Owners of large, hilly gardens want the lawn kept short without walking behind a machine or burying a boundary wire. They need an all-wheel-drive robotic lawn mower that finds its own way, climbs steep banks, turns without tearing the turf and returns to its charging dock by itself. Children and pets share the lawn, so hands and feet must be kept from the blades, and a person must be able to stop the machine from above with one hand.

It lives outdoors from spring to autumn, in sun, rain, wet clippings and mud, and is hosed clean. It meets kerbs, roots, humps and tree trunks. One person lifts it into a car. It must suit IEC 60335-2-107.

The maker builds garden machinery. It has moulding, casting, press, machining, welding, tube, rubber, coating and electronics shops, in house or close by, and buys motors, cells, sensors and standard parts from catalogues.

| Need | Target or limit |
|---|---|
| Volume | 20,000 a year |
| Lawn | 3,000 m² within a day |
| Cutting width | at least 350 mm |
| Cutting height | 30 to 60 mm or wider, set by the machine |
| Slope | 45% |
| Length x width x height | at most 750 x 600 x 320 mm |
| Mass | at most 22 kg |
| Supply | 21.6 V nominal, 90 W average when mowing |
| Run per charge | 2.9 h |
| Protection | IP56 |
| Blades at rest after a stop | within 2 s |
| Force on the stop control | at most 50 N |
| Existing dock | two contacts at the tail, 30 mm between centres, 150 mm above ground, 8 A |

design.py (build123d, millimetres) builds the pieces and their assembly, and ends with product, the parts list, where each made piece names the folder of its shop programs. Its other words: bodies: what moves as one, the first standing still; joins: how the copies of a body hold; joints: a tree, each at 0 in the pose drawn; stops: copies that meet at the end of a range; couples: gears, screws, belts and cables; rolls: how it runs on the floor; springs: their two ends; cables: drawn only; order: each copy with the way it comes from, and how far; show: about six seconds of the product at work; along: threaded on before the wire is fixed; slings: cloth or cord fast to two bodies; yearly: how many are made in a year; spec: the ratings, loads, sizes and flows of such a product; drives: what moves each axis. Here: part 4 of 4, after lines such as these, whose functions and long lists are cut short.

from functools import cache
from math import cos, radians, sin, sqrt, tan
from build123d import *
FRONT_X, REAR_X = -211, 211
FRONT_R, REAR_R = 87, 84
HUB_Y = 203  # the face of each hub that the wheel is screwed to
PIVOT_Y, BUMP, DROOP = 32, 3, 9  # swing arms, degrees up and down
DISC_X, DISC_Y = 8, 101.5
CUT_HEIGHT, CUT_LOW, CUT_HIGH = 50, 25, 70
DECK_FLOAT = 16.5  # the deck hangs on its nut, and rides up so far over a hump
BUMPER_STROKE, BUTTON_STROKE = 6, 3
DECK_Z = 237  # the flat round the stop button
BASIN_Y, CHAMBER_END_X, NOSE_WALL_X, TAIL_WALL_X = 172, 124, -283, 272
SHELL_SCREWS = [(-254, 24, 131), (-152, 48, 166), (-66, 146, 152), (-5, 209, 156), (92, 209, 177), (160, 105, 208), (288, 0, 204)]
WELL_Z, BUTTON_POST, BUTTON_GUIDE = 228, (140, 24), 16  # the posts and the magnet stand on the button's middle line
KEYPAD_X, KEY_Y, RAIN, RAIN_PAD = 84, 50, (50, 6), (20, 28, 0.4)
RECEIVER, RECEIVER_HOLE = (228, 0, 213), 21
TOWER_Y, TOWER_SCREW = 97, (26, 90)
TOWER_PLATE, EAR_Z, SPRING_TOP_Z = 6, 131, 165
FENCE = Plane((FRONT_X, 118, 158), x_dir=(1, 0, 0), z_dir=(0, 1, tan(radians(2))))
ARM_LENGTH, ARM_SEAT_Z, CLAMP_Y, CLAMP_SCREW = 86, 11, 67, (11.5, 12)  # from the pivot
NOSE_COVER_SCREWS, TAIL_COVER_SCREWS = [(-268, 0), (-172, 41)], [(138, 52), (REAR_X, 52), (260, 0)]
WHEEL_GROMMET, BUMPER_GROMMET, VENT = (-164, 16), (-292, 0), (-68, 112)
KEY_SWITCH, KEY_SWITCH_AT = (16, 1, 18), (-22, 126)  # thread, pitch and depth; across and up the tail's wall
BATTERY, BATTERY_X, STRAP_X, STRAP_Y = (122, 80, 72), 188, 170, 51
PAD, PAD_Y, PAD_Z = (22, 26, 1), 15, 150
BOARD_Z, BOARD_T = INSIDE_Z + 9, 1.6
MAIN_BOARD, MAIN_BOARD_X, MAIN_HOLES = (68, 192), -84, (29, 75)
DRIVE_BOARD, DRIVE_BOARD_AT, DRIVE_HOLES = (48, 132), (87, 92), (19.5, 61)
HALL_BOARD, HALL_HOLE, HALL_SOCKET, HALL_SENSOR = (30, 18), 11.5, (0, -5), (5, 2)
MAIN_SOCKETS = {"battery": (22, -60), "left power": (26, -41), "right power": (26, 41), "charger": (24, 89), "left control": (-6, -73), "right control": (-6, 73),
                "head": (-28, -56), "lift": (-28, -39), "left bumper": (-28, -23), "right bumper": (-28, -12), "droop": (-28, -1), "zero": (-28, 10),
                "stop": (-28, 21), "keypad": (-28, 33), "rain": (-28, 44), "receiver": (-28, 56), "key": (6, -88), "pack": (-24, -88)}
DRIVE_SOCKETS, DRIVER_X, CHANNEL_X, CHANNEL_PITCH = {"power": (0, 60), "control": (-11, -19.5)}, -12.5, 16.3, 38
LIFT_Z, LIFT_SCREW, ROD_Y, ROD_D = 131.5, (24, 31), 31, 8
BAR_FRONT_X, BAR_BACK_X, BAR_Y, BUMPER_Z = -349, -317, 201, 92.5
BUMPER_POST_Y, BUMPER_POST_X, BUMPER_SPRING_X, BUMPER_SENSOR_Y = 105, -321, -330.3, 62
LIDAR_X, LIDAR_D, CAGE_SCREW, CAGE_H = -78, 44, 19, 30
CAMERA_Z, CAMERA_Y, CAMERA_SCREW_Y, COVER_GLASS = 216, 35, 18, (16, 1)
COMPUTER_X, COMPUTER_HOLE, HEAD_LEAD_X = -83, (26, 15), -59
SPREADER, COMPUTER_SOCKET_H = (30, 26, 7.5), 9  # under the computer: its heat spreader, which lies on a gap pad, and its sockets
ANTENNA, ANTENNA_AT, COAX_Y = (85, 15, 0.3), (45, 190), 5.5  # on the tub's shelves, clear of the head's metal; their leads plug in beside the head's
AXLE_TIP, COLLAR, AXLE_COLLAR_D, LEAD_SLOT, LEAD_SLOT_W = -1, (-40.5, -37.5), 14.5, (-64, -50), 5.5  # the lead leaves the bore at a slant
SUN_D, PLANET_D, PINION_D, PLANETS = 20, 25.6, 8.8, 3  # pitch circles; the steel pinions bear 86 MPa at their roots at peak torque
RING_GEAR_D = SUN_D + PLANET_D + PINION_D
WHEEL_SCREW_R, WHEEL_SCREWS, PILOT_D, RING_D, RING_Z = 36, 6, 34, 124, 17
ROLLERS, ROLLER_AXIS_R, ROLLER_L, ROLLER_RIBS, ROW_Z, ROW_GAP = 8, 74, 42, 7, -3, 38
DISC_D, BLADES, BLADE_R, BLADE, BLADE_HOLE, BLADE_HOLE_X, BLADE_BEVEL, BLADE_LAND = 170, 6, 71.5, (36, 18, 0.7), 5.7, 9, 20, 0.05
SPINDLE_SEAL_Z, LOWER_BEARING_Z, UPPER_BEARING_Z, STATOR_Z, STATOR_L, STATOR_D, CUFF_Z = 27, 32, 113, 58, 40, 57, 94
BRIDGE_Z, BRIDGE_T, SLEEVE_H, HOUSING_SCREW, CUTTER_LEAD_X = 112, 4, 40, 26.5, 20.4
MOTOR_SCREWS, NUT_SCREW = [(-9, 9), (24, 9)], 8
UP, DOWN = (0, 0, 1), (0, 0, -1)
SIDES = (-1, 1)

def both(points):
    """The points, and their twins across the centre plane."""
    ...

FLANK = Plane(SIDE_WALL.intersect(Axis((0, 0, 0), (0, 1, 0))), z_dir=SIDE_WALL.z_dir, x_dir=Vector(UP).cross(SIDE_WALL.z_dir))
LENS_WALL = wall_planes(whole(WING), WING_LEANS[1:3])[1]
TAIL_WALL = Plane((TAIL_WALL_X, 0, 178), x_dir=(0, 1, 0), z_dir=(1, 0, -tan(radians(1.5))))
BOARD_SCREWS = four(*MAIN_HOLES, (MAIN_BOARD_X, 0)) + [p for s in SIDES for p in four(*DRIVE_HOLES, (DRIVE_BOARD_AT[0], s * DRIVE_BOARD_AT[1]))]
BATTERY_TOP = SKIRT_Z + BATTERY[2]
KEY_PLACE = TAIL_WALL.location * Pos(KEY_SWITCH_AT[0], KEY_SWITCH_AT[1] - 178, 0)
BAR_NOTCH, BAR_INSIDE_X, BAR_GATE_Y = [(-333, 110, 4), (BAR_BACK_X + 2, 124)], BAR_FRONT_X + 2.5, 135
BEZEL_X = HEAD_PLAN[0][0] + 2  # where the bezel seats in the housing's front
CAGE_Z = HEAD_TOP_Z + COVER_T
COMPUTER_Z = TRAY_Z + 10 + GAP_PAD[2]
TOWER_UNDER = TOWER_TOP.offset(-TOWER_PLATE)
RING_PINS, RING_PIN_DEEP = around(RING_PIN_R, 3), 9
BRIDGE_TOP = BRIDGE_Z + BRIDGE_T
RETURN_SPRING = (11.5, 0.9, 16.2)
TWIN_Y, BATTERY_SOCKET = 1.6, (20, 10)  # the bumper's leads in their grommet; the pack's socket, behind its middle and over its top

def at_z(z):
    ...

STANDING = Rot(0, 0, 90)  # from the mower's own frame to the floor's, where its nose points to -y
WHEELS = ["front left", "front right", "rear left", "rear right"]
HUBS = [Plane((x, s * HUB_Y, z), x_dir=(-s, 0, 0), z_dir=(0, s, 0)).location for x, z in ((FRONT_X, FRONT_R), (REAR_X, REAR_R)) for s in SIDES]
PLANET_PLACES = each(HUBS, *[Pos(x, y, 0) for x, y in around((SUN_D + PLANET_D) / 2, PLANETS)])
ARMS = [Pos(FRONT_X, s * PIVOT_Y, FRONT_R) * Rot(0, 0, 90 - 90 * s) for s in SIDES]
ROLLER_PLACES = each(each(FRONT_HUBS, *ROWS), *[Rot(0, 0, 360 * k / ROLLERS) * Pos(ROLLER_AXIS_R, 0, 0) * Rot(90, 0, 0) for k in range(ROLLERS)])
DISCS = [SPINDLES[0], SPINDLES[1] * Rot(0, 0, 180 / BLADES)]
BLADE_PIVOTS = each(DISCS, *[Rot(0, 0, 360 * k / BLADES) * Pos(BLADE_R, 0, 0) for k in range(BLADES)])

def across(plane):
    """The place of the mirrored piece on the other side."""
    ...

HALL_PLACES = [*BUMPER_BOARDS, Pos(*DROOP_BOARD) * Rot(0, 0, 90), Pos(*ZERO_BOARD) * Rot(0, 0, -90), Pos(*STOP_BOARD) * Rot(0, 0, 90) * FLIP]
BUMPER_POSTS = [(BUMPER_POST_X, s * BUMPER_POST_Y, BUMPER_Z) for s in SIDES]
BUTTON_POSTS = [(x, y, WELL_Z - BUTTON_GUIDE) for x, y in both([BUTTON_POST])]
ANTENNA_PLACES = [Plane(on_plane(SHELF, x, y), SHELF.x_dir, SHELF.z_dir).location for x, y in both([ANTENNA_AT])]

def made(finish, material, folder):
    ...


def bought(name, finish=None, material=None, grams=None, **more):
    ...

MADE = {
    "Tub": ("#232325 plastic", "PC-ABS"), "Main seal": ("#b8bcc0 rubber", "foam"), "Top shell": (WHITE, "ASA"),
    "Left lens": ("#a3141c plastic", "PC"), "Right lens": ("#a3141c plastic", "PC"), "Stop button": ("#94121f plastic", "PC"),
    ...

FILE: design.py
STANDARD = {  # screws and pins are stainless A2; those in metal have a locking patch
    "TAPPING 3.9x13": ["Cover screw", "Carrier screw", "Head screw", "Strap screw", "Button screw"], "TAPPING 3.9x16": ["Shell screw", "Guard screw", "Mount screw", "Lift screw"],
    "TAPPING 3.9x25": ["Short tower screw", "Beam screw"], "TAPPING 3.9x38": ["Long tower screw"], "TAPPING 2.9x9.5": ["Receiver screw", "Post screw", "Board screw"],
    "TAPPING 2.2x6.5": ["Sensor screw"], "TAPPING 2.2x13": ["Camera screw"], "ISO7380 M3x6": ["Computer screw"], "ISO7380 M3x8": ["Fin screw", "Motor screw"], "ISO7380 M3x10": ["Rain electrode"],
    "ISO7380 M4x10": ["Yoke screw", "Bridge screw", "Disc screw", "Disc guard screw"], "ISO7380 M4x16": ["Wheel screw"], "ISO4762 M3x10": ["Hub screw"], "ISO4762 M3x12": ["Cage screw", "Housing screw"],
    "ISO4762 M4x20": ["Clamp screw"], "ISO4762 M4x65": ["Carrier bolt"], "ISO4026 M6x8": ["Axle set screw"], "ISO4026 M4x12": ["Hub set screw"], "ISO4032 M3": ["Electrode nut"], "ISO10511 M4": ["Carrier nut"], "ISO7040 M6": ["Spindle nut"],
    "ISO2338 8x50": ["Pivot pin"], "ISO2338 4x55": ["Roller pin"], "MAGNET 10x3": ["Magnet"],
    "ORING 77.5x1.5": ["Hub O-ring"], "ORING 44x1.5": ["Lidar O-ring"], "ORING 8x1.5": ["Post O-ring"], "ORING 5x1.5": ["Shell O-ring"], "ORING 3x1": ["Cage O-ring"],
}
BEARINGS = {"Hub": ("6001", 6, 15), "Rotor": ("6901", 3, 8), "Spindle": ("608", 3, 9)}  # type, and the grams of each ring
GEAR_SET = "planetary gear set 7.9:1, stepped planets of case-hardened steel, module 0.8, 10 N m"
WHEEL_MOTOR = "frameless brushless outer-rotor motor 70 mm, 21.6 V 60 W, 0.6 N m at 950 rpm, 0.9 ohm, with Hall sensors"
CUTTER_MOTOR = "frameless brushless motor 57 mm, 21.6 V 83 W (165 W peak), 0.066 N m/A, 3000 rpm, with Hall sensors"
LIFT_MOTOR = "worm gear motor 24 V 6 W, 120 rpm, 0.3 N m, with encoder"
KEY_SET = "key switch 16 mm with gasket, IP67, 30 V 4 A, key removable when off"
LEAD_SET = "lead screw T8 x 2 with flange nut"
UNITS = {
    "Wheel stator": bought(WHEEL_MOTOR, "copper", "steel", 315), "Wheel rotor": bought(WHEEL_MOTOR, "zinc steel", "steel", 174),
    "Sun gear": bought(GEAR_SET, "blackened steel", "steel", 7), "Planet carrier": bought(GEAR_SET, "blackened steel", "steel", 55), "Planet gear": bought(GEAR_SET, "blackened steel", "steel", 20),
    "Ring gear": bought(GEAR_SET, "blackened steel", "steel", 92),
    "Cutter stator": bought(CUTTER_MOTOR, "copper", "steel", 445), "Cutter rotor": bought(CUTTER_MOTOR, "blackened steel", "steel", 156),
    "Lift motor": bought(LIFT_MOTOR, "zinc steel", "steel", 160, threads=[{"male": False, "d": 3, "pitch": 0.5, "from": [x, y, 0], "to": [x, y, -7]} for x, y in both(MOTOR_SCREWS)]),
    "Lift motor shaft": bought(LIFT_MOTOR, "steel", "steel", 5), "Lead screw": bought(LEAD_SET, "stainless steel", "stainless steel", 32), "Lead nut": bought(LEAD_SET, "white plastic", "acetal (POM)", 3),
    "Hub seal": bought("double-lip shaft seal 12 x 24 x 5, NBR", "black rubber", "rubber NBR", 3), "Spindle seal": bought("lip shaft seal 8 x 18 x 4, NBR", "black rubber", "rubber NBR", 2),
    "Pivot bush": bought("polymer flange bush 8 x 10 x 10", "#d9c98c plastic", "acetal (POM)", 1), "Guide bush": bought("linear ball bearing LM8LUU, 8 x 15 x 45", "steel", "bearing steel 100Cr6", 27),
    "Post shim": bought("stainless shim ring 9 x 15 x 0.5", "stainless steel", "stainless steel", 0.45), "Button washer": bought("stainless washer 4.3 x 12 x 1", "stainless steel", "stainless steel", 0.8),
    "Post washer": bought("stainless washer 3.2 x 9 x 0.8", "stainless steel", "stainless steel", 0.35),
    "Gear pin": bought("spring pin 3 x 14", "blackened steel", "spring steel", 0.5), "Cross pin": bought("spring pin 3 x 22", "blackened steel", "spring steel", 0.8),
    "Wave washer": bought("wave washer 12.3 x 17 x 0.3, 1.8 high when free", "blackened steel", "spring steel", 0.3),
    "Spindle wave washer": bought("wave washer 18 x 21.6 x 0.25, 2 high when free, 30 N/mm", "blackened steel", "spring steel", 0.2),
    "Bump stop": bought("polyurethane rubber buffer 10 x 4, 90 Shore A", "black rubber", "TPU", 0.4), "Drain sleeve": bought("silicone hose 10 x 14, 26 long", "#b8bcc0 rubber", "silicone", 2),
    "Nut screw": bought("stainless shoulder screw M3 x 4, shoulder 4 x 20, with locking patch", "stainless steel", "stainless steel", 3, threads=[{"male": True, "d": 3, "pitch": 0.5, "from": [0, 0, 0], "to": [0, 0, -4]}]),
    "Blade insert": bought("heat-set insert M4 x 8, 6.3 over its knurl, for a 5.6 hole", "brass", "brass", 1, threads=[{"male": False, "d": 4, "pitch": 0.7, "from": [0, 0, 0], "to": [0, 0, -8]}]),
    "Key switch": bought(KEY_SET, "nickel", "zinc", 18, threads=[{"male": True, "d": KEY_SWITCH[0], "pitch": KEY_SWITCH[1], "from": [0, 0, 0], "to": [0, 0, -12]}]), "Safety key": bought(KEY_SET, "#b3201c plastic", "brass", 6),
    "Key switch nut": bought("panel nut M16 x 1", "nickel", "brass", 3, threads=[{"male": False, "d": KEY_SWITCH[0], "pitch": KEY_SWITCH[1], "from": [0, 0, 0], "to": [0, 0, 3]}]),
    "Bumper sensor": bought("potted linear Hall sensor with moulded-in lead, IP67, 3.3 V", "black plastic", "PA6", 3),
    "Cover glass": bought("cover glass 16 x 1, anti-reflection coated", "clear", "glass", 0.5), "Gap pad": bought("thermal gap pad 10 x 100 x 1.5, 5 W/mK", "#8d96a8 rubber", "silicone", 4),
    "Axle bung": bought("rubber cable bung 4.5 x 6 x 8, silicone", "black rubber", "silicone", 0.1), "Tub bung": bought("slit rubber cable bung 4.5 x 20 x 6, EPDM", "black rubber", "rubber EPDM", 2),
    "Twin grommet": bought("slit rubber grommet for a 9 mm hole and two 2 mm leads, EPDM", "black rubber", "rubber EPDM", 1), "Battery pad": bought("self-adhesive foam pad 18 x 60 x 5", "black rubber", "foam", 0.8),
    "Cuff band": bought("stainless band clamp 67 x 5", "stainless steel", "stainless steel", 6), "Collar band": bought("stainless band clamp 107 x 5", "stainless steel", "stainless steel", 9),
    "Blade screw": bought("stainless blade shoulder screw M4 x 7, shoulder 5.5 x 1.1, with locking patch", "stainless steel", "stainless steel", 2, threads=[{"male": True, "d": 4, "pitch": 0.7, "from": [0, 0, 0], "to": [0, 0, -7]}]),
    "Grommet": bought("slit rubber grommet 4.5 x 12 x 3.5, EPDM", "black rubber", "rubber EPDM", 1), "Vent": bought("push-in membrane vent for a 9 mm hole", "black rubber", "silicone", 1),
    "Lead grommet": bought("slit rubber grommet 4.5 x 7 x 4, EPDM", "black rubber", "rubber EPDM", 0.4),
    "Battery": bought("lithium-ion battery pack 6S4P 18650, 21.6 V 14 Ah, 40 A peak, 8 A charge, with protection board, 50 A fuse and thermistor", "#2a62b8 plastic", "cells", 1400),
    "Keypad": bought("membrane keypad, 4 keys, self-adhesive", "#a9abad plastic", "PET", 4),
    "RTK receiver": bought("RTK GNSS receiver module with patch antenna, 5 V 1 W", "#14602f plastic", "FR4", 32),
    "Lidar": bought("lidar sensor 360 x 59 deg with inertial unit, 9 to 27 V 6 W", "#15171c plastic", "PC", 190),
    "Computer pad": bought("thermal gap pad 30 x 26 x 1.5, 5 W/mK", "#8d96a8 rubber", "silicone", 3.5),
    "Antenna": bought("self-adhesive flexible antenna 85 x 15 for 4G, Wi-Fi and Bluetooth, 0.8 to 2.7 GHz, with coaxial lead", "black plastic", "PET", 2),
    "Stereo camera": bought("stereo camera module, 70 mm base, 5 V 1 W", "black plastic", "FR4", 22),
    "Vision computer": bought("vision computer module 10 TOPS with Wi-Fi, Bluetooth and 4G, 9 to 27 V 8 W", "#14602f plastic", "FR4", 55),
}
PIECES = {name: made(*look, name.lower().replace(" ", "_")) for name, look in MADE.items()}
PIECES |= {name: bought(size) for size, names in STANDARD.items() for name in names} | UNITS
PIECES |= {f"{name} bearing {ring} ring": bought(f"ball bearing {size}-2RS", "steel", "bearing steel 100Cr6", grams) for name, (size, *rings) in BEARINGS.items() for ring, grams in zip(("inner", "outer"), rings)}


# ---------------------------------------------------------------- what moves, what holds, and the order of assembly

def of(name, k=0, per=1):
    """The names of the k-th set of copies of a piece."""
    return [f"{name}-{k * per + i + 1}" for i in range(per)]


def sets(k, *names):
    """The k-th set of several pieces; (name, count) where a set has more than one."""
    return [c for name in names for c in (of(name[0], k, name[1]) if isinstance(name, tuple) else of(name, k))]


def world(v):
    """A point or direction of the mower's own frame, as the mower stands."""
    return list((STANDING * Pos(*v)).position)


def point(place):
    return list(place.position)


def way(place, sign=1):
    return list(Plane(place).z_dir * sign)


def put(what, source=None, travel=60, path=()):
    moves = {"from": world(source), "travel": travel} if source else {"path": [world(move) for move in path]} if path else {}
    return {"put": [what] if isinstance(what, str) else what, **moves}


def group(name, *steps):
    return {"group": name, "steps": list(steps)}


def hinge(name, on, at, axis, **more):
    return {"name": name, "type": "hinge", "on": on, "moves": name, "at": world(at), "axis": world(axis), **more}


def slide(name, at, axis, stroke, on="frame", **more):
    return {"name": name, "type": "slide", "on": on, "moves": name, "at": world(at), "axis": world(axis), "range": stroke, **more}


def spring(copy, seat, body, end):
    return {"copy": copy, "from": ["frame", world(seat)], "to": [body, world(end)]}


SIDE_NAMES = ["left", "right"]
FORWARD, BACKWARD = (-1, 0, 0), (1, 0, 0)
AXLE_PARTS = ["Axle", "Wheel stator", "Planet carrier", "Axle bung", "Rotor bearing inner ring", ("Hub bearing inner ring", 2)]
HUB_PARTS = ["Hub shell", "Hub cover", "Ring gear", ("Hub bearing outer ring", 2), "Hub seal", "Hub O-ring", ("Hub screw", 6), "Wheel dish", "Trim ring", "Hub cap", ("Wheel screw", WHEEL_SCREWS)]
TUB_GROMMETS = [*of("Grommet", 0, 2), "Twin grommet-1", "Vent-1"]

bodies = {"frame": ["Tub-1"],
          "bumper": ["Bumper bar-1", *sets(0, ("Post washer", 2), ("Post screw", 2), ("Magnet", 2))],
          "stop button": ["Stop button-1", *sets(0, ("Button washer", 2), ("Button screw", 2)), "Magnet-6"],
          "lift": ["Lead nut-1"], "key": ["Safety key-1"],
          "deck": sets(0, "Lift bridge", ("Disc guard", 2), ("Disc guard screw", 8), ("Nut screw", 2), ("Guide bush", 2), ("Spindle housing", 2), ("Bridge screw", 8), ("Cutter stator", 2),
                       ("Spindle bearing outer ring", 4), ("Spindle wave washer", 2), ("Spindle seal", 2), ("Cutter boot", 2), ("Cuff band", 2), ("Lead grommet", 2)) + ["Magnet-5"],
          "lead screw": ["Lead screw-1", "Lift motor shaft-1"]}
joints = [slide("bumper", [BAR_BACK_X, 0, BUMPER_Z], [1, 0, 0], [0, BUMPER_STROKE]), slide("stop button", [BUTTON_POST[0], 0, DECK_Z], [0, 0, -1], [0, BUTTON_STROKE]),
          slide("lift", [DISC_X, 0, CUT_HEIGHT + BRIDGE_Z], [0, 0, 1], [CUT_LOW - CUT_HEIGHT, CUT_HIGH - CUT_HEIGHT]), hinge("lead screw", "frame", [DISC_X, 0, LIFT_Z], [0, 0, -1]),
          slide("deck", [DISC_X, 0, CUT_HEIGHT + BRIDGE_TOP], [0, 0, 1], [0, DECK_FLOAT], "lift", holds_by="load"),
          hinge("key", "frame", point(KEY_PLACE), way(KEY_PLACE), range=[0, 90], holds_by=["Key switch-1", "Safety key-1"])]
stops = [{"joint": joint, "at": at, "between": pair} for joint, at, pair in (
    ("bumper", 0, ["Post washer-1", "Bumper carrier-1"]), ("bumper", BUMPER_STROKE, ["Bumper bar-1", "Bumper carrier-1"]),
    ("stop button", 0, ["Button washer-1", "Top shell-1"]), ("stop button", BUTTON_STROKE, ["Stop button-1", "Top shell-1"]),
    ("lift", CUT_LOW - CUT_HEIGHT, ["Lift bridge-1", "Lift base-1"]), ("lift", CUT_HIGH - CUT_HEIGHT, ["Lift bridge-1", "Lift yoke-1"]),
    ("deck", 0, ["Nut screw-1", "Lead nut-1"]), ("deck", DECK_FLOAT, ["Lift bridge-1", "Lead nut-1"]))]
couples = [{"follows": "lead screw", "drive": "lift", "ratio": 180, "between": ["Lead screw-1", "Lead nut-1"], "unit": True}]
drives = [{"joint": "lift", "by": ["Lift motor-1", "Lift motor shaft-1"], "rated": 200, "peak": 300, "speed": 4}]
springs = [spring(f"Return spring-{k + 1}", (BUMPER_SPRING_X, y, z), "bumper", (BAR_INSIDE_X, y, z)) for k, (_, y, z) in enumerate(BUMPER_POSTS)]
springs += [spring(f"Return spring-{k + 3}", (x, y, WELL_Z), "stop button", (x, y, WELL_Z + RETURN_SPRING[2])) for k, (x, y, _) in enumerate(BUTTON_POSTS)]
joins = [[a, b, "glue"] for a, b in (("Left lens-1", "Top shell-1"), ("Right lens-1", "Top shell-1"), ("Keypad-1", "Top shell-1"), ("Head seal-1", "Top shell-1"), ("Hatch seal-1", "Tub-1"), ("Battery pad-1", "Battery strap-1"),
                                     ("Camera window-1", "Head housing-1"), ("Charging pad-1", "Tub-1"), ("Charging pad-2", "Tub-1"),
                                     ("Magnet-1", "Bumper bar-1"), ("Magnet-2", "Bumper bar-1"), ("Magnet-3", "Swing arm-1"), ("Magnet-4", "Swing arm-2"), ("Magnet-5", "Lift bridge-1"), ("Magnet-6", "Stop button-1"))]
joins += [[c, "Tub-1", "snap"] for c in TUB_GROMMETS] + [[c, "Lift bridge-1", "snap"] for c in of("Lead grommet", 0, 2)]
joins += [["Lead screw-1", "Lift motor shaft-1", "glue"], ["Head housing-1", "Head base-1", "glue"]]  # retaining compound on the D-shaft; sealant under the housing
joins += [[c, "Top shell-1", "glue"] for c in of("Rain electrode", 0, 2)] + [[c, "Tub-1", "press"] for c in of("Tub bung", 0, 2)]  # the electrodes are bedded in sealant
joins += [[c, "Camera window-1", "glue"] for c in of("Cover glass", 0, 2)] + [["Drain sleeve-1", pipe, "press"] for pipe in ("Tub-1", "Top shell-1")]
joins += [pair for k in (0, 1) for pair in ([*of("Heat sink", k), "Tub-1", "glue"], [*sets(k, "Gap pad", "Heat sink"), "glue"])]  # thermal tape
joins += [["Computer pad-1", "Head base-1", "glue"]] + [[c, "Tub-1", "glue"] for c in of("Antenna", 0, 2)]  # self-adhesive
aside, mounting, wheel_fitting, hub_fitting, cutter_fitting = [], [], [], [], []

for k, (name, hub) in enumerate(zip(WHEELS, HUBS)):
    out, inward, front = way(hub), way(hub, -1), k < 2
    carrier = f"{SIDE_NAMES[k]} arm" if front else "frame"
    (cross_pin,), ring_pins = of("Cross pin", k), of("Gear pin", k, len(RING_PINS))
    bodies.setdefault(carrier, []).extend([*sets(k, *AXLE_PARTS, "Wave washer"), cross_pin])
    bodies[f"{name} wheel"] = sets(k, *HUB_PARTS) + ring_pins + (sets(k, "Omni rim", ("Roller carrier", 3), ("Carrier bolt", 4), ("Carrier nut", 4)) if front else sets(k - 2, "Rear rim", "Tyre"))
    bodies[f"{name} rotor"] = sets(k, "Wheel rotor", "Sun gear", "Rotor bearing outer ring")
    if front:
        bodies[carrier] += sets(k, "Swing arm", "Bump stop", ("Pivot bush", 2), "Clamp cap", ("Clamp screw", 4)) + [f"Magnet-{k + 3}"]
        joints.append(hinge(carrier, "frame", point(ARMS[k]), [SIDES[k], 0, 0], range=[-DROOP, BUMP], lifted=True))
        stops += [{"joint": carrier, "at": at, "between": [*of(piece, k), "Front beam-1"]} for at, piece in ((-DROOP, "Swing arm"), (BUMP, "Bump stop"))]
        springs.append(spring(f"Wheel spring-{k + 1}", (FRONT_X, SIDES[k] * TOWER_Y, SPRING_TOP_Z), carrier, (FRONT_X, SIDES[k] * TOWER_Y, FRONT_R + ARM_SEAT_Z)))
        joins += [[c, *of("Swing arm", k), "press"] for c in of("Pivot bush", k, 2)] + [[*of("Pivot pin", k), "Front beam-1", "press"], [*sets(k, "Axle", "Clamp cap"), "clamp"], [*sets(k, "Bump stop", "Swing arm"), "glue"]]
    joints += [hinge(f"{name} {part}", carrier, point(hub), [0, -1, 0]) for part in ("wheel", "rotor")]
    for i in range(k * PLANETS, (k + 1) * PLANETS):
        bodies[f"planet {i + 1}"] = of("Planet gear", i)
        joints.append(hinge(f"planet {i + 1}", carrier, point(PLANET_PLACES[i]), [0, -1, 0]))
        couples.append({"follows": f"planet {i + 1}", "drive": f"{name} wheel", "ratio": RING_GEAR_D / PINION_D, "between": of("Planet gear", i) + of("Ring gear", k), "unit": True})
    couples.append({"follows": f"{name} rotor", "drive": f"planet {k * PLANETS + 1}", "ratio": -PLANET_D / SUN_D, "between": of("Sun gear", k) + of("Planet gear", k * PLANETS), "unit": True})
    drives.append({"joint": f"{name} wheel", "by": sets(k, "Wheel stator", "Wheel rotor"), "rated": 3.8, "peak": 7, "speed": 690})
    inner, outer = of("Hub bearing inner ring", k, 2), of("Hub bearing outer ring", k, 2)  # the cover's bearing locates the hub; the shell's slides on the axle
    joins += [[c, *of("Axle", k), "press"] for c in (cross_pin, *sets(k, "Axle bung", "Rotor bearing inner ring"), inner[1])] + [[cross_pin, *of("Planet carrier", k), "press"], [*sets(k, "Wheel stator", "Axle"), "glue"]]
    joins += [[c, gripped, "press"] for c in ring_pins for gripped in sets(k, "Hub shell", "Ring gear")]
    joins += [[*sets(k, a, b), "press"] for a, b in (("Sun gear", "Wheel rotor"), ("Rotor bearing outer ring", "Wheel rotor"), ("Hub seal", "Hub cover"))]
    joins += [[outer[0], *of("Hub shell", k), "press"], [outer[1], *of("Hub cover", k), "press"], [*sets(k, "Trim ring", "Wheel dish"), "glue"]]
    aside += [group(f"{name} hub shell", put(of("Hub shell", k)), put([inner[0], outer[0]], inward), put(of("Ring gear", k), inward), put(ring_pins, inward, 70)),
              group(f"{name} hub cover", put(of("Hub cover", k)), put(of("Hub seal", k), out), put([inner[1], outer[1]], out), put(of("Hub O-ring", k), out)),
              group(f"{name} motor", put(of("Axle", k)), put(of("Wheel stator", k), inward, 100), put(of("Wheel rotor", k), out), put(sets(k, "Rotor bearing inner ring", "Rotor bearing outer ring"), out),
                    put(sets(k, "Sun gear", "Planet carrier", ("Planet gear", PLANETS)), out), put(cross_pin, DOWN, 30), put(of("Wave washer", k), out, 20), put(f"@{name} hub shell", out, 70),
                    put(f"@{name} hub cover", inward, 90), put(of("Hub screw", k, 6), inward, 20), put(of("Axle bung", k), inward, 20))]
    if front:
        rows = [range((2 * k + row) * ROLLERS, (2 * k + row + 1) * ROLLERS) for row in (0, 1)]
        for i in (*rows[0], *rows[1]):
            bodies[f"roller {i + 1}"] = sets(i, "Roller core", "Roller tread")
            bodies[f"{name} wheel"] += of("Roller pin", i)
            joints.append(hinge(f"roller {i + 1}", f"{name} wheel", point(ROLLER_PLACES[i]), way(ROLLER_PLACES[i])))
            joins.append([*sets(i, "Roller tread", "Roller core"), "overmould"])
            aside.append(group(f"roller {i + 1}", put(of("Roller core", i)), put(of("Roller tread", i), way(ROLLER_PLACES[i])), put(of("Roller pin", i), way(ROLLER_PLACES[i]))))
        halves, rollers = of("Roller carrier", k, 3), [[f"@roller {i + 1}" for i in row] for row in rows]
        aside.append(group(f"{name} tread", put(of("Omni rim", k)), *[put(r, inward, 30) for r in rollers[0]], put(halves[0], inward, 40), put(halves[1], inward, 40), *[put(r, inward, 30) for r in rollers[1]],
                           put(halves[2], inward, 40), put(of("Carrier bolt", k, 4), out, 80), put(of("Carrier nut", k, 4), inward, 20)))
        mounting += [put(f"@{name} motor", path=[[0, 0, -20], [60 * v for v in out]]), put(of("Clamp cap", k), DOWN, 30), put(of("Clamp screw", k, 4), DOWN, 30)]
    else:
        joins.append([*sets(k - 2, "Tyre", "Rear rim"), "press"])  # the tyre is stretched over the rim's keys
        aside.append(group(f"{name} tread", put(of("Rear rim", k - 2)), put(of("Tyre", k - 2), out, 90)))
        mounting += [put(of("Tub bung", k - 2), out, 30), put(of("Rear mount", k - 2), out), put(of("Mount screw", k - 2, 4), out, 40), put(f"@{name} motor", out, 80), put(of("Axle set screw", k - 2, 2), DOWN, 20)]
    wheel_fitting += [put(f"@{name} tread", out, 90), put(of("Wheel dish", k), out, 30), put(of("Trim ring", k), out, 20), put(of("Hub cap", k), out, 30), put(of("Wheel screw", k, WHEEL_SCREWS), out, 30)]

for k, side in enumerate(SIDE_NAMES):
    disc = f"{side} disc"
    inner, outer = of("Spindle bearing inner ring", k, 2), of("Spindle bearing outer ring", k, 2)
    bodies[disc] = sets(k, "Spindle", "Cutter rotor", "Disc hub", "Hub set screw", "Spindle nut", "Cutting disc", ("Disc screw", 3), ("Blade insert", BLADES), ("Blade screw", BLADES)) + inner
    joints.append(hinge(disc, "deck", point(DISCS[k]), [0, 0, SIDES[k]]))
    drives.append({"joint": disc, "by": sets(k, "Cutter stator", "Cutter rotor"), "rated": 0.26, "peak": 0.52, "speed": 18000})
    for i in range(k * BLADES, (k + 1) * BLADES):
        bodies[f"blade {i + 1}"] = of("Blade", i)
        joints.append(hinge(f"blade {i + 1}", disc, point(BLADE_PIVOTS[i]), [0, 0, 1]))
    joins += [[*sets(k, "Cutter rotor", "Spindle"), "glue"], [*sets(k, "Cutter stator", "Spindle housing"), "glue"]] + [[c, *of("Spindle", k), "press"] for c in inner]
    joins += [[c, *of("Cutting disc", k), "press"] for c in of("Blade insert", k, BLADES)]  # knurled, and set with heat
    joins += [[c, *of("Spindle housing", k), "press"] for c in of("Spindle seal", k) + outer[:1]] + [[*of("Guide bush", k), "Lift bridge-1", "glue"]]
    joins += [[*of("Guide rod", k), "Lift base-1", "press"], [*sets(k, "Cuff band", "Cutter boot"), "clamp"], [*sets(k, "Collar band", "Cutter boot"), "clamp"], [*sets(k, "Cutter boot", "Spindle housing"), "clamp"]]
    aside += [group(f"{side} boot", put(of("Cutter boot", k)), put(of("Collar band", k), UP, 60), put(of("Cuff band", k), UP, 20)),
              # The lower bearing is pressed on the bare spindle by its inner ring, then into the empty housing by a sleeve on its outer ring; for the upper one the spindle stands on its end
              group(f"{side} spindle", put(of("Spindle", k)), put([inner[0], outer[0]], DOWN, 40)),
              group(f"{side} cutter", put(of("Spindle housing", k)), put(of("Spindle seal", k), UP, 100), put(f"@{side} spindle", UP, 120), put(of("Cutter rotor", k), UP, 70), put(of("Cutter stator", k), UP, 80),
                    put([inner[1], outer[1]], UP, 20), put(f"@{side} boot", DOWN, 100)),
              group(disc, put(of("Cutting disc", k)), put(of("Blade insert", k, BLADES), DOWN, 20), put(of("Blade", k, BLADES), DOWN, 20), put(of("Blade screw", k, BLADES), DOWN, 20)),
              group(f"{side} arm", put(of("Swing arm", k)), *[put(c, way(ARMS[k] * Rot(0, 90 * s, 0)), 20) for c, s in zip(of("Pivot bush", k, 2), SIDES)], put([f"Magnet-{k + 3}", *of("Bump stop", k)], UP, 20))]
    hub_fitting += [put(of("Disc hub", k), DOWN, 30), put(of("Spindle nut", k), DOWN, 20), put(of("Hub set screw", k), way(DISCS[k] * Rot(90, 0, 0)), 20)]
    cutter_fitting += [put(of("Disc guard", k), DOWN, 50), put(of("Disc guard screw", k, 4), DOWN, 40), put(f"@{disc}", DOWN, 40), put(of("Disc screw", k, 3), DOWN, 20)]


def sensor(k):
    return [put(of("Bumper sensor", k) if k < 2 else of("Hall board", k - 2), way(HALL_PLACES[k]), 20), put(of("Sensor screw", k, 2), way(HALL_PLACES[k]), 20)]


def tower(k):
    side, s = SIDE_NAMES[k].capitalize(), SIDES[k]
    fence, under_side = ((across(FENCE), FENCE)[k].z_dir, (across(TOWER_UNDER), TOWER_UNDER)[k].z_dir * -1)
    return [group(f"{side} tower", put(f"{side} tower-1"), put(f"{side} wheel fin-1", fence, 20), put(of("Fin screw", k, 2), fence, 30), put(f"{side} nose fin-1", under_side, 20), put(of("Fin screw", 2 + k, 2), under_side, 20)),
            put(of("Wheel spring", k), UP, 60), put(f"@{side} tower", UP, 70), put(sets(k, "Short tower screw", "Long tower screw"), UP, 50),
            put(f"{side} guard-1", (0, s, 0), 50), put(f"{side} shield-1", path=[[0, -12 * s, 0], [0, 0, -120]]), put(of("Guard screw", k, 3), path=[list((across(FLANK) if k else FLANK).z_dir * -40), [0, 0, -60]])]


order = [
    *aside,
    group("front axle", put("Front beam-1"), *[step for k, side in enumerate(SIDE_NAMES) for step in (put(f"@{side} arm", DOWN, 40), put(of("Pivot pin", k), FORWARD, 70))]),
    group("lift base", put("Lift base-1"), put(of("Guide rod", 0, 2), UP, 40), put(["Lift motor-1", "Lift motor shaft-1"], DOWN, 40), put(of("Motor screw", 0, 4), UP, 20)),
    group("deck", put("Lift bridge-1"), put(of("Guide bush", 0, 2), DOWN, 50), put(of("Lead grommet", 0, 2), UP, 30), put("Magnet-5", DOWN, 20), put(of("Spindle wave washer", 0, 2), DOWN, 20),
          put("@left cutter", DOWN, 30), put("@right cutter", DOWN, 30), put(of("Bridge screw", 0, 8), UP, 30)),
    group("shell", put("Top shell-1"), put("Left lens-1", LENS_WALL.z_dir, 20), put("Right lens-1", across(LENS_WALL).z_dir, 20), put("Keypad-1", UP, 20), put(of("Rain electrode", 0, 2), UP, 20), put(of("Electrode nut", 0, 2), DOWN, 20),
          put(of("Post O-ring", 0, 2), UP, 20), put(of("Post shim", 0, 2), UP, 20), put(of("Return spring", 1, 2), UP, 30), group("button", put("Stop button-1"), put("Magnet-6", DOWN, 20)), put("@button", UP, 50), put(of("Button washer", 0, 2), DOWN, 20), put(of("Button screw", 0, 2), DOWN, 20),
          *sensor(4), put("RTK receiver-1", DOWN, 40), put(of("Receiver screw", 0, 2), DOWN, 30)),
    group("camera", put("Camera window-1"), put(of("Cover glass", 0, 2), FORWARD, 20), put("Stereo camera-1", BACKWARD, 20), put(of("Camera screw", 0, 2), BACKWARD, 20)),
    group("head top", put("Head housing-1"), put("@camera", FORWARD, 30), put("Head cover-1", UP, 30), put(["Lidar O-ring-1", *of("Cage O-ring", 0, 4)], DOWN, 60), put("Lidar-1", DOWN, 90),
          put("Lidar cage-1", UP, 40), put(of("Cage screw", 0, 4), DOWN, 60)),
    group("head", put("Head base-1"), put("Computer pad-1", UP, 60), put("Vision computer-1", UP, 60), put(of("Computer screw", 0, 4), UP, 50), put("@head top", UP, 70), put(of("Housing screw", 0, 4), DOWN, 60)),
    group("carrier", put("Bumper carrier-1"), *sensor(0), *sensor(1)),
    group("bar", put("Bumper bar-1"), put(of("Magnet", 0, 2), BACKWARD, 40)),
    group("strap", put("Battery strap-1"), put("Battery pad-1", DOWN, 20)),
    put("Tub-1"), put(TUB_GROMMETS, UP, 20), put(of("Charging pad", 0, 2), TAIL_WALL.z_dir, 60),
    put(["Key switch-1", "Safety key-1"], TAIL_WALL.z_dir, 60), put("Key switch nut-1", -TAIL_WALL.z_dir, 30), put("Drain sleeve-1", UP, 30),
    put("@front axle", DOWN, 80), put(of("Beam screw", 0, 4), DOWN, 70), *sensor(2), *sensor(3),
    put("@lift base", UP, 100), put(of("Lift screw", 0, 4), UP, 95), put("@deck", UP, 150),
    put(["Lead screw-1", "Lead nut-1"], UP, 100), put(of("Nut screw", 0, 2), UP, 75), put("Lift yoke-1", UP, 20), put(of("Yoke screw", 0, 2), UP, 20),
    put(of("Antenna", 0, 2), UP, 100), put(of("Heat sink", 0, 2), UP, 100), put(of("Gap pad", 0, 2), UP, 100), put(["Main board-1", *of("Drive board", 0, 2)], UP, 100), put(of("Board screw", 0, len(BOARD_SCREWS)), UP, 90),
    put("@strap", UP, 100), put(of("Strap screw", 0, 2), UP, 100),
    *tower(0), *tower(1), *mounting,
    put("@carrier", FORWARD, 40), put(of("Carrier screw", 0, 4), FORWARD, 60), put(of("Return spring", 0, 2), FORWARD, 30), put("@bar", FORWARD, 50), put(of("Post washer", 0, 2), BACKWARD, 20), put(of("Post screw", 0, 2), path=[[32, 0, 0], [0, 0, -80]]),
    *wheel_fitting,
    put(["Main seal-1", *of("Shell O-ring", 0, len(both(SHELL_SCREWS)))], UP, 20), put("@shell", UP, 130), put(of("Shell screw", 0, len(both(SHELL_SCREWS))), DOWN, 180),
    put("Head seal-1", UP, 20), put("@head", UP, 70), put(of("Head screw", 0, 4), UP, 80),
    put("Nose cover-1", DOWN, 70), put("Hatch seal-1", DOWN, 20), put("Battery-1", DOWN, 100), put("Tail cover-1", DOWN, 20),
    put(of("Cover screw", 0, len(both(NOSE_COVER_SCREWS + TAIL_COVER_SCREWS))), DOWN, 80), *hub_fitting, *cutter_fitting,
]


# ---------------------------------------------------------------- harness
# Each lead has as many cores as its socket has pins and ends in a keyed plug; it is drawn as one cable
# A wheel motor's lead is drawn into the axle by its bare end, with the axle bung on it, and soldered to the stator when the motor is built.
# From then on every lead is laid with its plug on: the plugs pass the bare holes, and the slit bungs and grommets are closed round the leads afterwards.

def lead(d, finish, *corners):
    """A cable along corners (x, y, z), or (x, y, z, body), each bent to a little over three diameters' radius."""
    spots, on = [Vector(world(c[:3])) for c in corners], [c[3] if len(c) > 3 else "frame" for c in corners]
    runs = [(b - a).normalized() for a, b in zip(spots, spots[1:])]
    through = [[on[0], list(spots[0]), list(runs[0])]]
    for spot, body, before, after in zip(spots[1:], on[1:], runs, runs[1:]):
        reach = 3.3 * d * tan(radians(before.get_angle(after)) / 2)
        through += [[body, list(spot - before * reach), list(before)], [body, list(spot + after * reach), list(after)]]
    return {"d": d, "finish": finish, "through": through + [[on[-1], list(spots[-1]), list(runs[-1])]]}


def rise(x, y, high, z):
    """Up from a socket of that height on a board over the floor."""
    return [(x, y, BOARD_Z + BOARD_T + high), (x, y, z)]


def main_socket(name, high, z):
    return rise(MAIN_BOARD_X + MAIN_SOCKETS[name][0], MAIN_SOCKETS[name][1], high, z)


def drive_socket(s, at, high, z):
    return rise(DRIVE_BOARD_AT[0] + at[0], s * DRIVE_BOARD_AT[1] + at[1], high, z)[::-1]


def sensor_socket(k, reach):
    return [tuple((HALL_PLACES[k] * Pos(*HALL_SOCKET, BOARD_T + z)).position) for z in (4.3, reach)]


def axle_lead(x, z, s, *body):
    """From a stator's terminals, through the slot and into the axle's bore."""
    return [(x, s * (HUB_Y + LEAD_SLOT[0] + along), z - out, *body) for along, out in ((17, 12), (2.5, 0))]


def gutter(s, z, y=165):
    """Along the basin's side wall, clear of the deck."""
    return [(-34, s * y, z), (52, s * y, z)]


def overhead(y):
    """Under the shell, over the deck at its highest."""
    return [(-62, y, 184), (-22, y, 205), (30, y, 216)]


LOOM, RED = "black rubber", "#b3201c plastic"
cables = [lead(6, RED, *main_socket("battery", 16, 164), (-46, -120, 160), *gutter(-1, 152), (104, -112, 182), (190, 0, 178), (254, 0, 178),  # the loop lets the pack come out of its hatch
               *[(x, 0, BATTERY_TOP + BATTERY_SOCKET[1]) for x in (254, BATTERY_X + BATTERY_SOCKET[0])]),
          lead(1.5, LOOM, *main_socket("pack", 4.3, 150), (-46, -124, 166), *gutter(-1, 158), (104, -118, 187), (190, -6, 184), (258, -6, 184),
               *[(x, -6, BATTERY_TOP + BATTERY_SOCKET[1]) for x in (258, BATTERY_X + BATTERY_SOCKET[0])]),
          lead(2.5, LOOM, *main_socket("key", 11, 168), (-46, -128, 170), *gutter(-1, 162), (104, -124, 184), (196, -26, 170), (226, *KEY_SWITCH_AT), tuple((KEY_PLACE * at_z(-KEY_SWITCH[2])).position)),
          # Service loops: the head lifts 150 off the shell, and its top 90 off its base, while they are plugged
          lead(4.5, LOOM, *main_socket("head", 6, 174), (-112, 50, 174), (-78, 50, 174), (HEAD_LEAD_X, 0, 172), (HEAD_LEAD_X, 0, COMPUTER_Z - COMPUTER_SOCKET_H)),
          lead(3, LOOM, (LIDAR_X, 0, CAGE_Z - 28), *[(x, y, 213.5) for x, y in ((LIDAR_X, 0), (-53, 0), (-53, 27), (-106, 27), (-106, -27), (-72, -27), (-72, -6))], (-72, -6, COMPUTER_Z + 4.5)),
          lead(2, LOOM, (BEZEL_X + 6, 0, CAMERA_Z + 1), *[(x, y, 220) for x, y in ((-124, 0), (-106, -31), (-58, -31), (-58, -15), (COMPUTER_X - 25.5, -4))], (COMPUTER_X - 25.5, -4, COMPUTER_Z + 6)),
          lead(3, LOOM, *main_socket("lift", 6, 146), (-58, -18, 146), (-28, -20, 116), (98, -20, 116), (98, 3, LIFT_Z - 9.6), (DISC_X + 71, 3, LIFT_Z - 9.6)),
          lead(2, LOOM, *main_socket("droop", 4.3, 142), *sensor_socket(2, 22)[::-1]),
          lead(2, LOOM, *main_socket("zero", 4.3, 134), *sensor_socket(3, 11.5)[::-1]),
          lead(2, LOOM, *main_socket("stop", 4.3, 166), *overhead(50), (100, 24, 204), *sensor_socket(4, 16)[::-1]),
          lead(1.5, LOOM, *main_socket("keypad", 4.3, 166), *overhead(53), (KEYPAD_X, 0, 220), (KEYPAD_X, 0, DECK_Z - 0.4)),
          lead(3, LOOM, *main_socket("receiver", 4.3, 164), *overhead(62), (140, 54, 208), (176, 0, RECEIVER[2] - 4), (RECEIVER[0] - 25, 0, RECEIVER[2] - 4))]
for k, (side, s) in enumerate(zip(SIDE_NAMES, SIDES)):
    arm, channel = f"{side} arm", lambda i: (CHANNEL_X, s * i * CHANNEL_PITCH)
    cables += [
        lead(4.5, RED, *main_socket(f"{side} power", 11, 156), (-52, s * 120, 150), *gutter(s, 143), *[(72, s * 140, 178)] * (s < 0), *drive_socket(s, DRIVE_SOCKETS["power"], 11, 178 if s < 0 else 160)),
        lead(3.5, LOOM, *main_socket(f"{side} control", 6, 146), *gutter(s, 136), (66, s * 128, 160), *drive_socket(s, DRIVE_SOCKETS["control"], 6, 160)),
        lead(4.5, LOOM, *axle_lead(FRONT_X, FRONT_R, s, arm), (FRONT_X, s * 66, FRONT_R, arm), (FRONT_X, s * 47, 70), (FRONT_X + 14, s * WHEEL_GROMMET[1], 64), (WHEEL_GROMMET[0], s * WHEEL_GROMMET[1], 64),
             (WHEEL_GROMMET[0], s * WHEEL_GROMMET[1], 134), (-128, s * 36, 134), (-116, s * 88, 130), (-60, s * 135, 128), *gutter(s, 128), (84, s * 162, 160), *drive_socket(s, channel(1), 10, 160)),
        lead(4.5, LOOM, (DISC_X + CUTTER_LEAD_X, s * DISC_Y, CUT_HEIGHT + STATOR_Z + STATOR_L + 8, "deck"), (DISC_X + CUTTER_LEAD_X, s * DISC_Y, CUT_HEIGHT + 136, "deck"), (66, s * 62, 196), *drive_socket(s, channel(0), 10, 204)),
        lead(4.5, LOOM, *axle_lead(REAR_X, REAR_R, s), (REAR_X, s * 47, REAR_R), (REAR_X, s * 47, 158), *drive_socket(s, channel(-1), 10, 158)),
        lead(2.5, (LOOM, RED)[k], *main_socket("charger", 11, 162 + 3 * k), (-46, 120, 160 + 3 * k), *gutter(1, 151 + 3 * k), (104, 112, 176 + 3 * k), (128, 40, 176 + 3 * k), (236, s * PAD_Y, PAD_Z), (TAIL_WALL_X - 0.8, s * PAD_Y, PAD_Z)),
        lead(2, LOOM, *main_socket(f"{side} bumper", 4.3, 148), (-170, s * 5, 148), (-250, s * 4, 138), (BUMPER_GROMMET[0], s * TWIN_Y, 118), (BUMPER_GROMMET[0], s * TWIN_Y, 73), (-289, s * BUMPER_SENSOR_Y, 73), *sensor_socket(k, 38)[::-1]),
        lead(1.5, LOOM, *main_socket("rain", 4.3, 165), *overhead(57 + s), (RAIN[0], s * RAIN[1], 217), (RAIN[0], s * RAIN[1], DECK_Z - 10)),
        lead(1.2, LOOM, *[tuple((ANTENNA_PLACES[k] * Pos(x, 0, z)).position) for x, z in ((-25, ANTENNA[2]), (-25, 10))], (-46, s * 162, 160), (-54, s * 110, 172),
             *[(x, s * y, 169) for x, y in ((-122, 60), (-126, 14), (-72, 34), (HEAD_LEAD_X, COAX_Y))], (HEAD_LEAD_X, s * COAX_Y, COMPUTER_Z - COMPUTER_SOCKET_H)),
    ]

product = {
    "name": "Robotic lawn mower, all-wheel drive",
    "yearly": 20000,
    "pieces": PIECES,
    "bodies": bodies,
    "joins": joins,
    "joints": joints,
    "stops": stops,
    "couples": couples,
    "drives": drives,
    "springs": springs,
    "slings": [[boot, "frame", "deck"] for boot in of("Cutter boot", 0, 2)],  # moulded rubber bellows, fast to the tub and to the deck
    "rolls": {"along": world(FORWARD), "wheels": [[f"{name} wheel", *(of("Roller tread", k, 2 * ROLLERS) if k < 2 else of("Tyre", k - 2))] for k, name in enumerate(WHEELS)]},
    # Rails: VBAT 21.6 V (18 to 25.2), 24 A rated and 40 A peak, to which the controller holds the sum, from the pack and its 50 A fuse by an XT60.
    #   VMOT is VBAT behind the cut-off transistors. Each drive board takes it through a 20 A fuse and its red lead: 11.3 A rated, 21 A peak.
    #   VSYS, 1.2 A, is VBAT behind a 3 A fuse and the key switch in the tail; with the key out, every rail but VBAT is dead and all six motors are shorted.
    #   +5V, 2 A, comes from VSYS by a step-down converter, and +3V3, 0.3 A, from a regulator.
    # Charging, 8 A: from the pads through a 12 A fuse, a switch of two transistors and a shunt. The controller reads the dock's voltage, the current,
    #   and by the pack lead the cells' thermistor, and charges only between 0 and 45 C.
    # Wheel motors (3.5 A, limited to 6.6 A) and cutter motors (4.3 A, limited to 7.8 A), with their Hall sensors: one 8 A driver and one relay each on their side's drive board,
    #   by the leads through the axles and the bridge; speed, direction and the relays' two lines come by the control lead.
    # Brakes, which need no supply: a relay that drops parts its motor from the driver and shorts it, a wheel directly and a cutter through 2.7 ohm (7 A, at rest in 2 s).
    #   The relays have 18 V coils, which pull in hot from a flat pack.
    #   Shorted wheels creep at 0.04 m/s on 45 per cent; with power the controller holds them still. There is no friction brake, as on other such mowers.
    # Lift motor (0.3 A, 1.3 A stalled) and its encoder: the main board's 3.6 A bridge, by the lift lead. It is limited to 0.36 A, which the nut bears at the upper stop.
    # Stop button: one of its two Hall sensors clears two latches by a comparator, without software (its trimmer is set through the head's well); they drop all relays and VMOT.
    #   Only the start key sets the cutters' latch again; the wheels' takes a fresh pulse from the controller, which then holds the mower on the slope. The other sensor tells the controller.
    # Lift and tilt: the arms' droop sensors, and the main board's own inertial unit, which stops the cutters beyond 42 degrees or when either end rises without the wheels climbing.
    # Bumper, droop and deck-zero sensors (linear, their trip points are taught at the end of the line), keypad and rain electrodes: +3V3 inputs of the main board, each by its own lead;
    #   the potted bumper sensors are fed through resistors. Lidar and camera slow the mower to 0.3 m/s before anything that they see.
    # Vision computer, lidar and camera (15 W): VSYS through the controller's switch and a 1.5 A fuse, and a serial line, by the head lead. RTK receiver: +5V and a serial line by its lead.
    # Radio: the left antenna serves the computer's 4G and the right one its Wi-Fi and Bluetooth, each by a coaxial lead through the head's well.
    "cables": cables,
    "order": order,
    "show": [{"move": {"lift": CUT_LOW - CUT_HEIGHT, "left disc": 360, "right disc": 360}, "seconds": 1},
             {"move": {"roll": 600, "left disc": 2520, "right disc": 2520, "left arm": BUMP - 1, "deck": DECK_FLOAT / 2}, "seconds": 2.5, "steady": True},
             {"move": {"bumper": BUMPER_STROKE, "left arm": 0, "deck": 0}, "seconds": 0.4},
             {"move": {"roll": 300, "bumper": 0, "lift": CUT_HIGH - CUT_HEIGHT, "left disc": 3600, "right disc": 3600}, "seconds": 1.6},
             {"move": {"stop button": BUTTON_STROKE}, "seconds": 0.5}],
    "spec": {"grams": 19000, "volts": 21.6, "watts": 90, "ip": 56, "run_hours": 2.9},
}
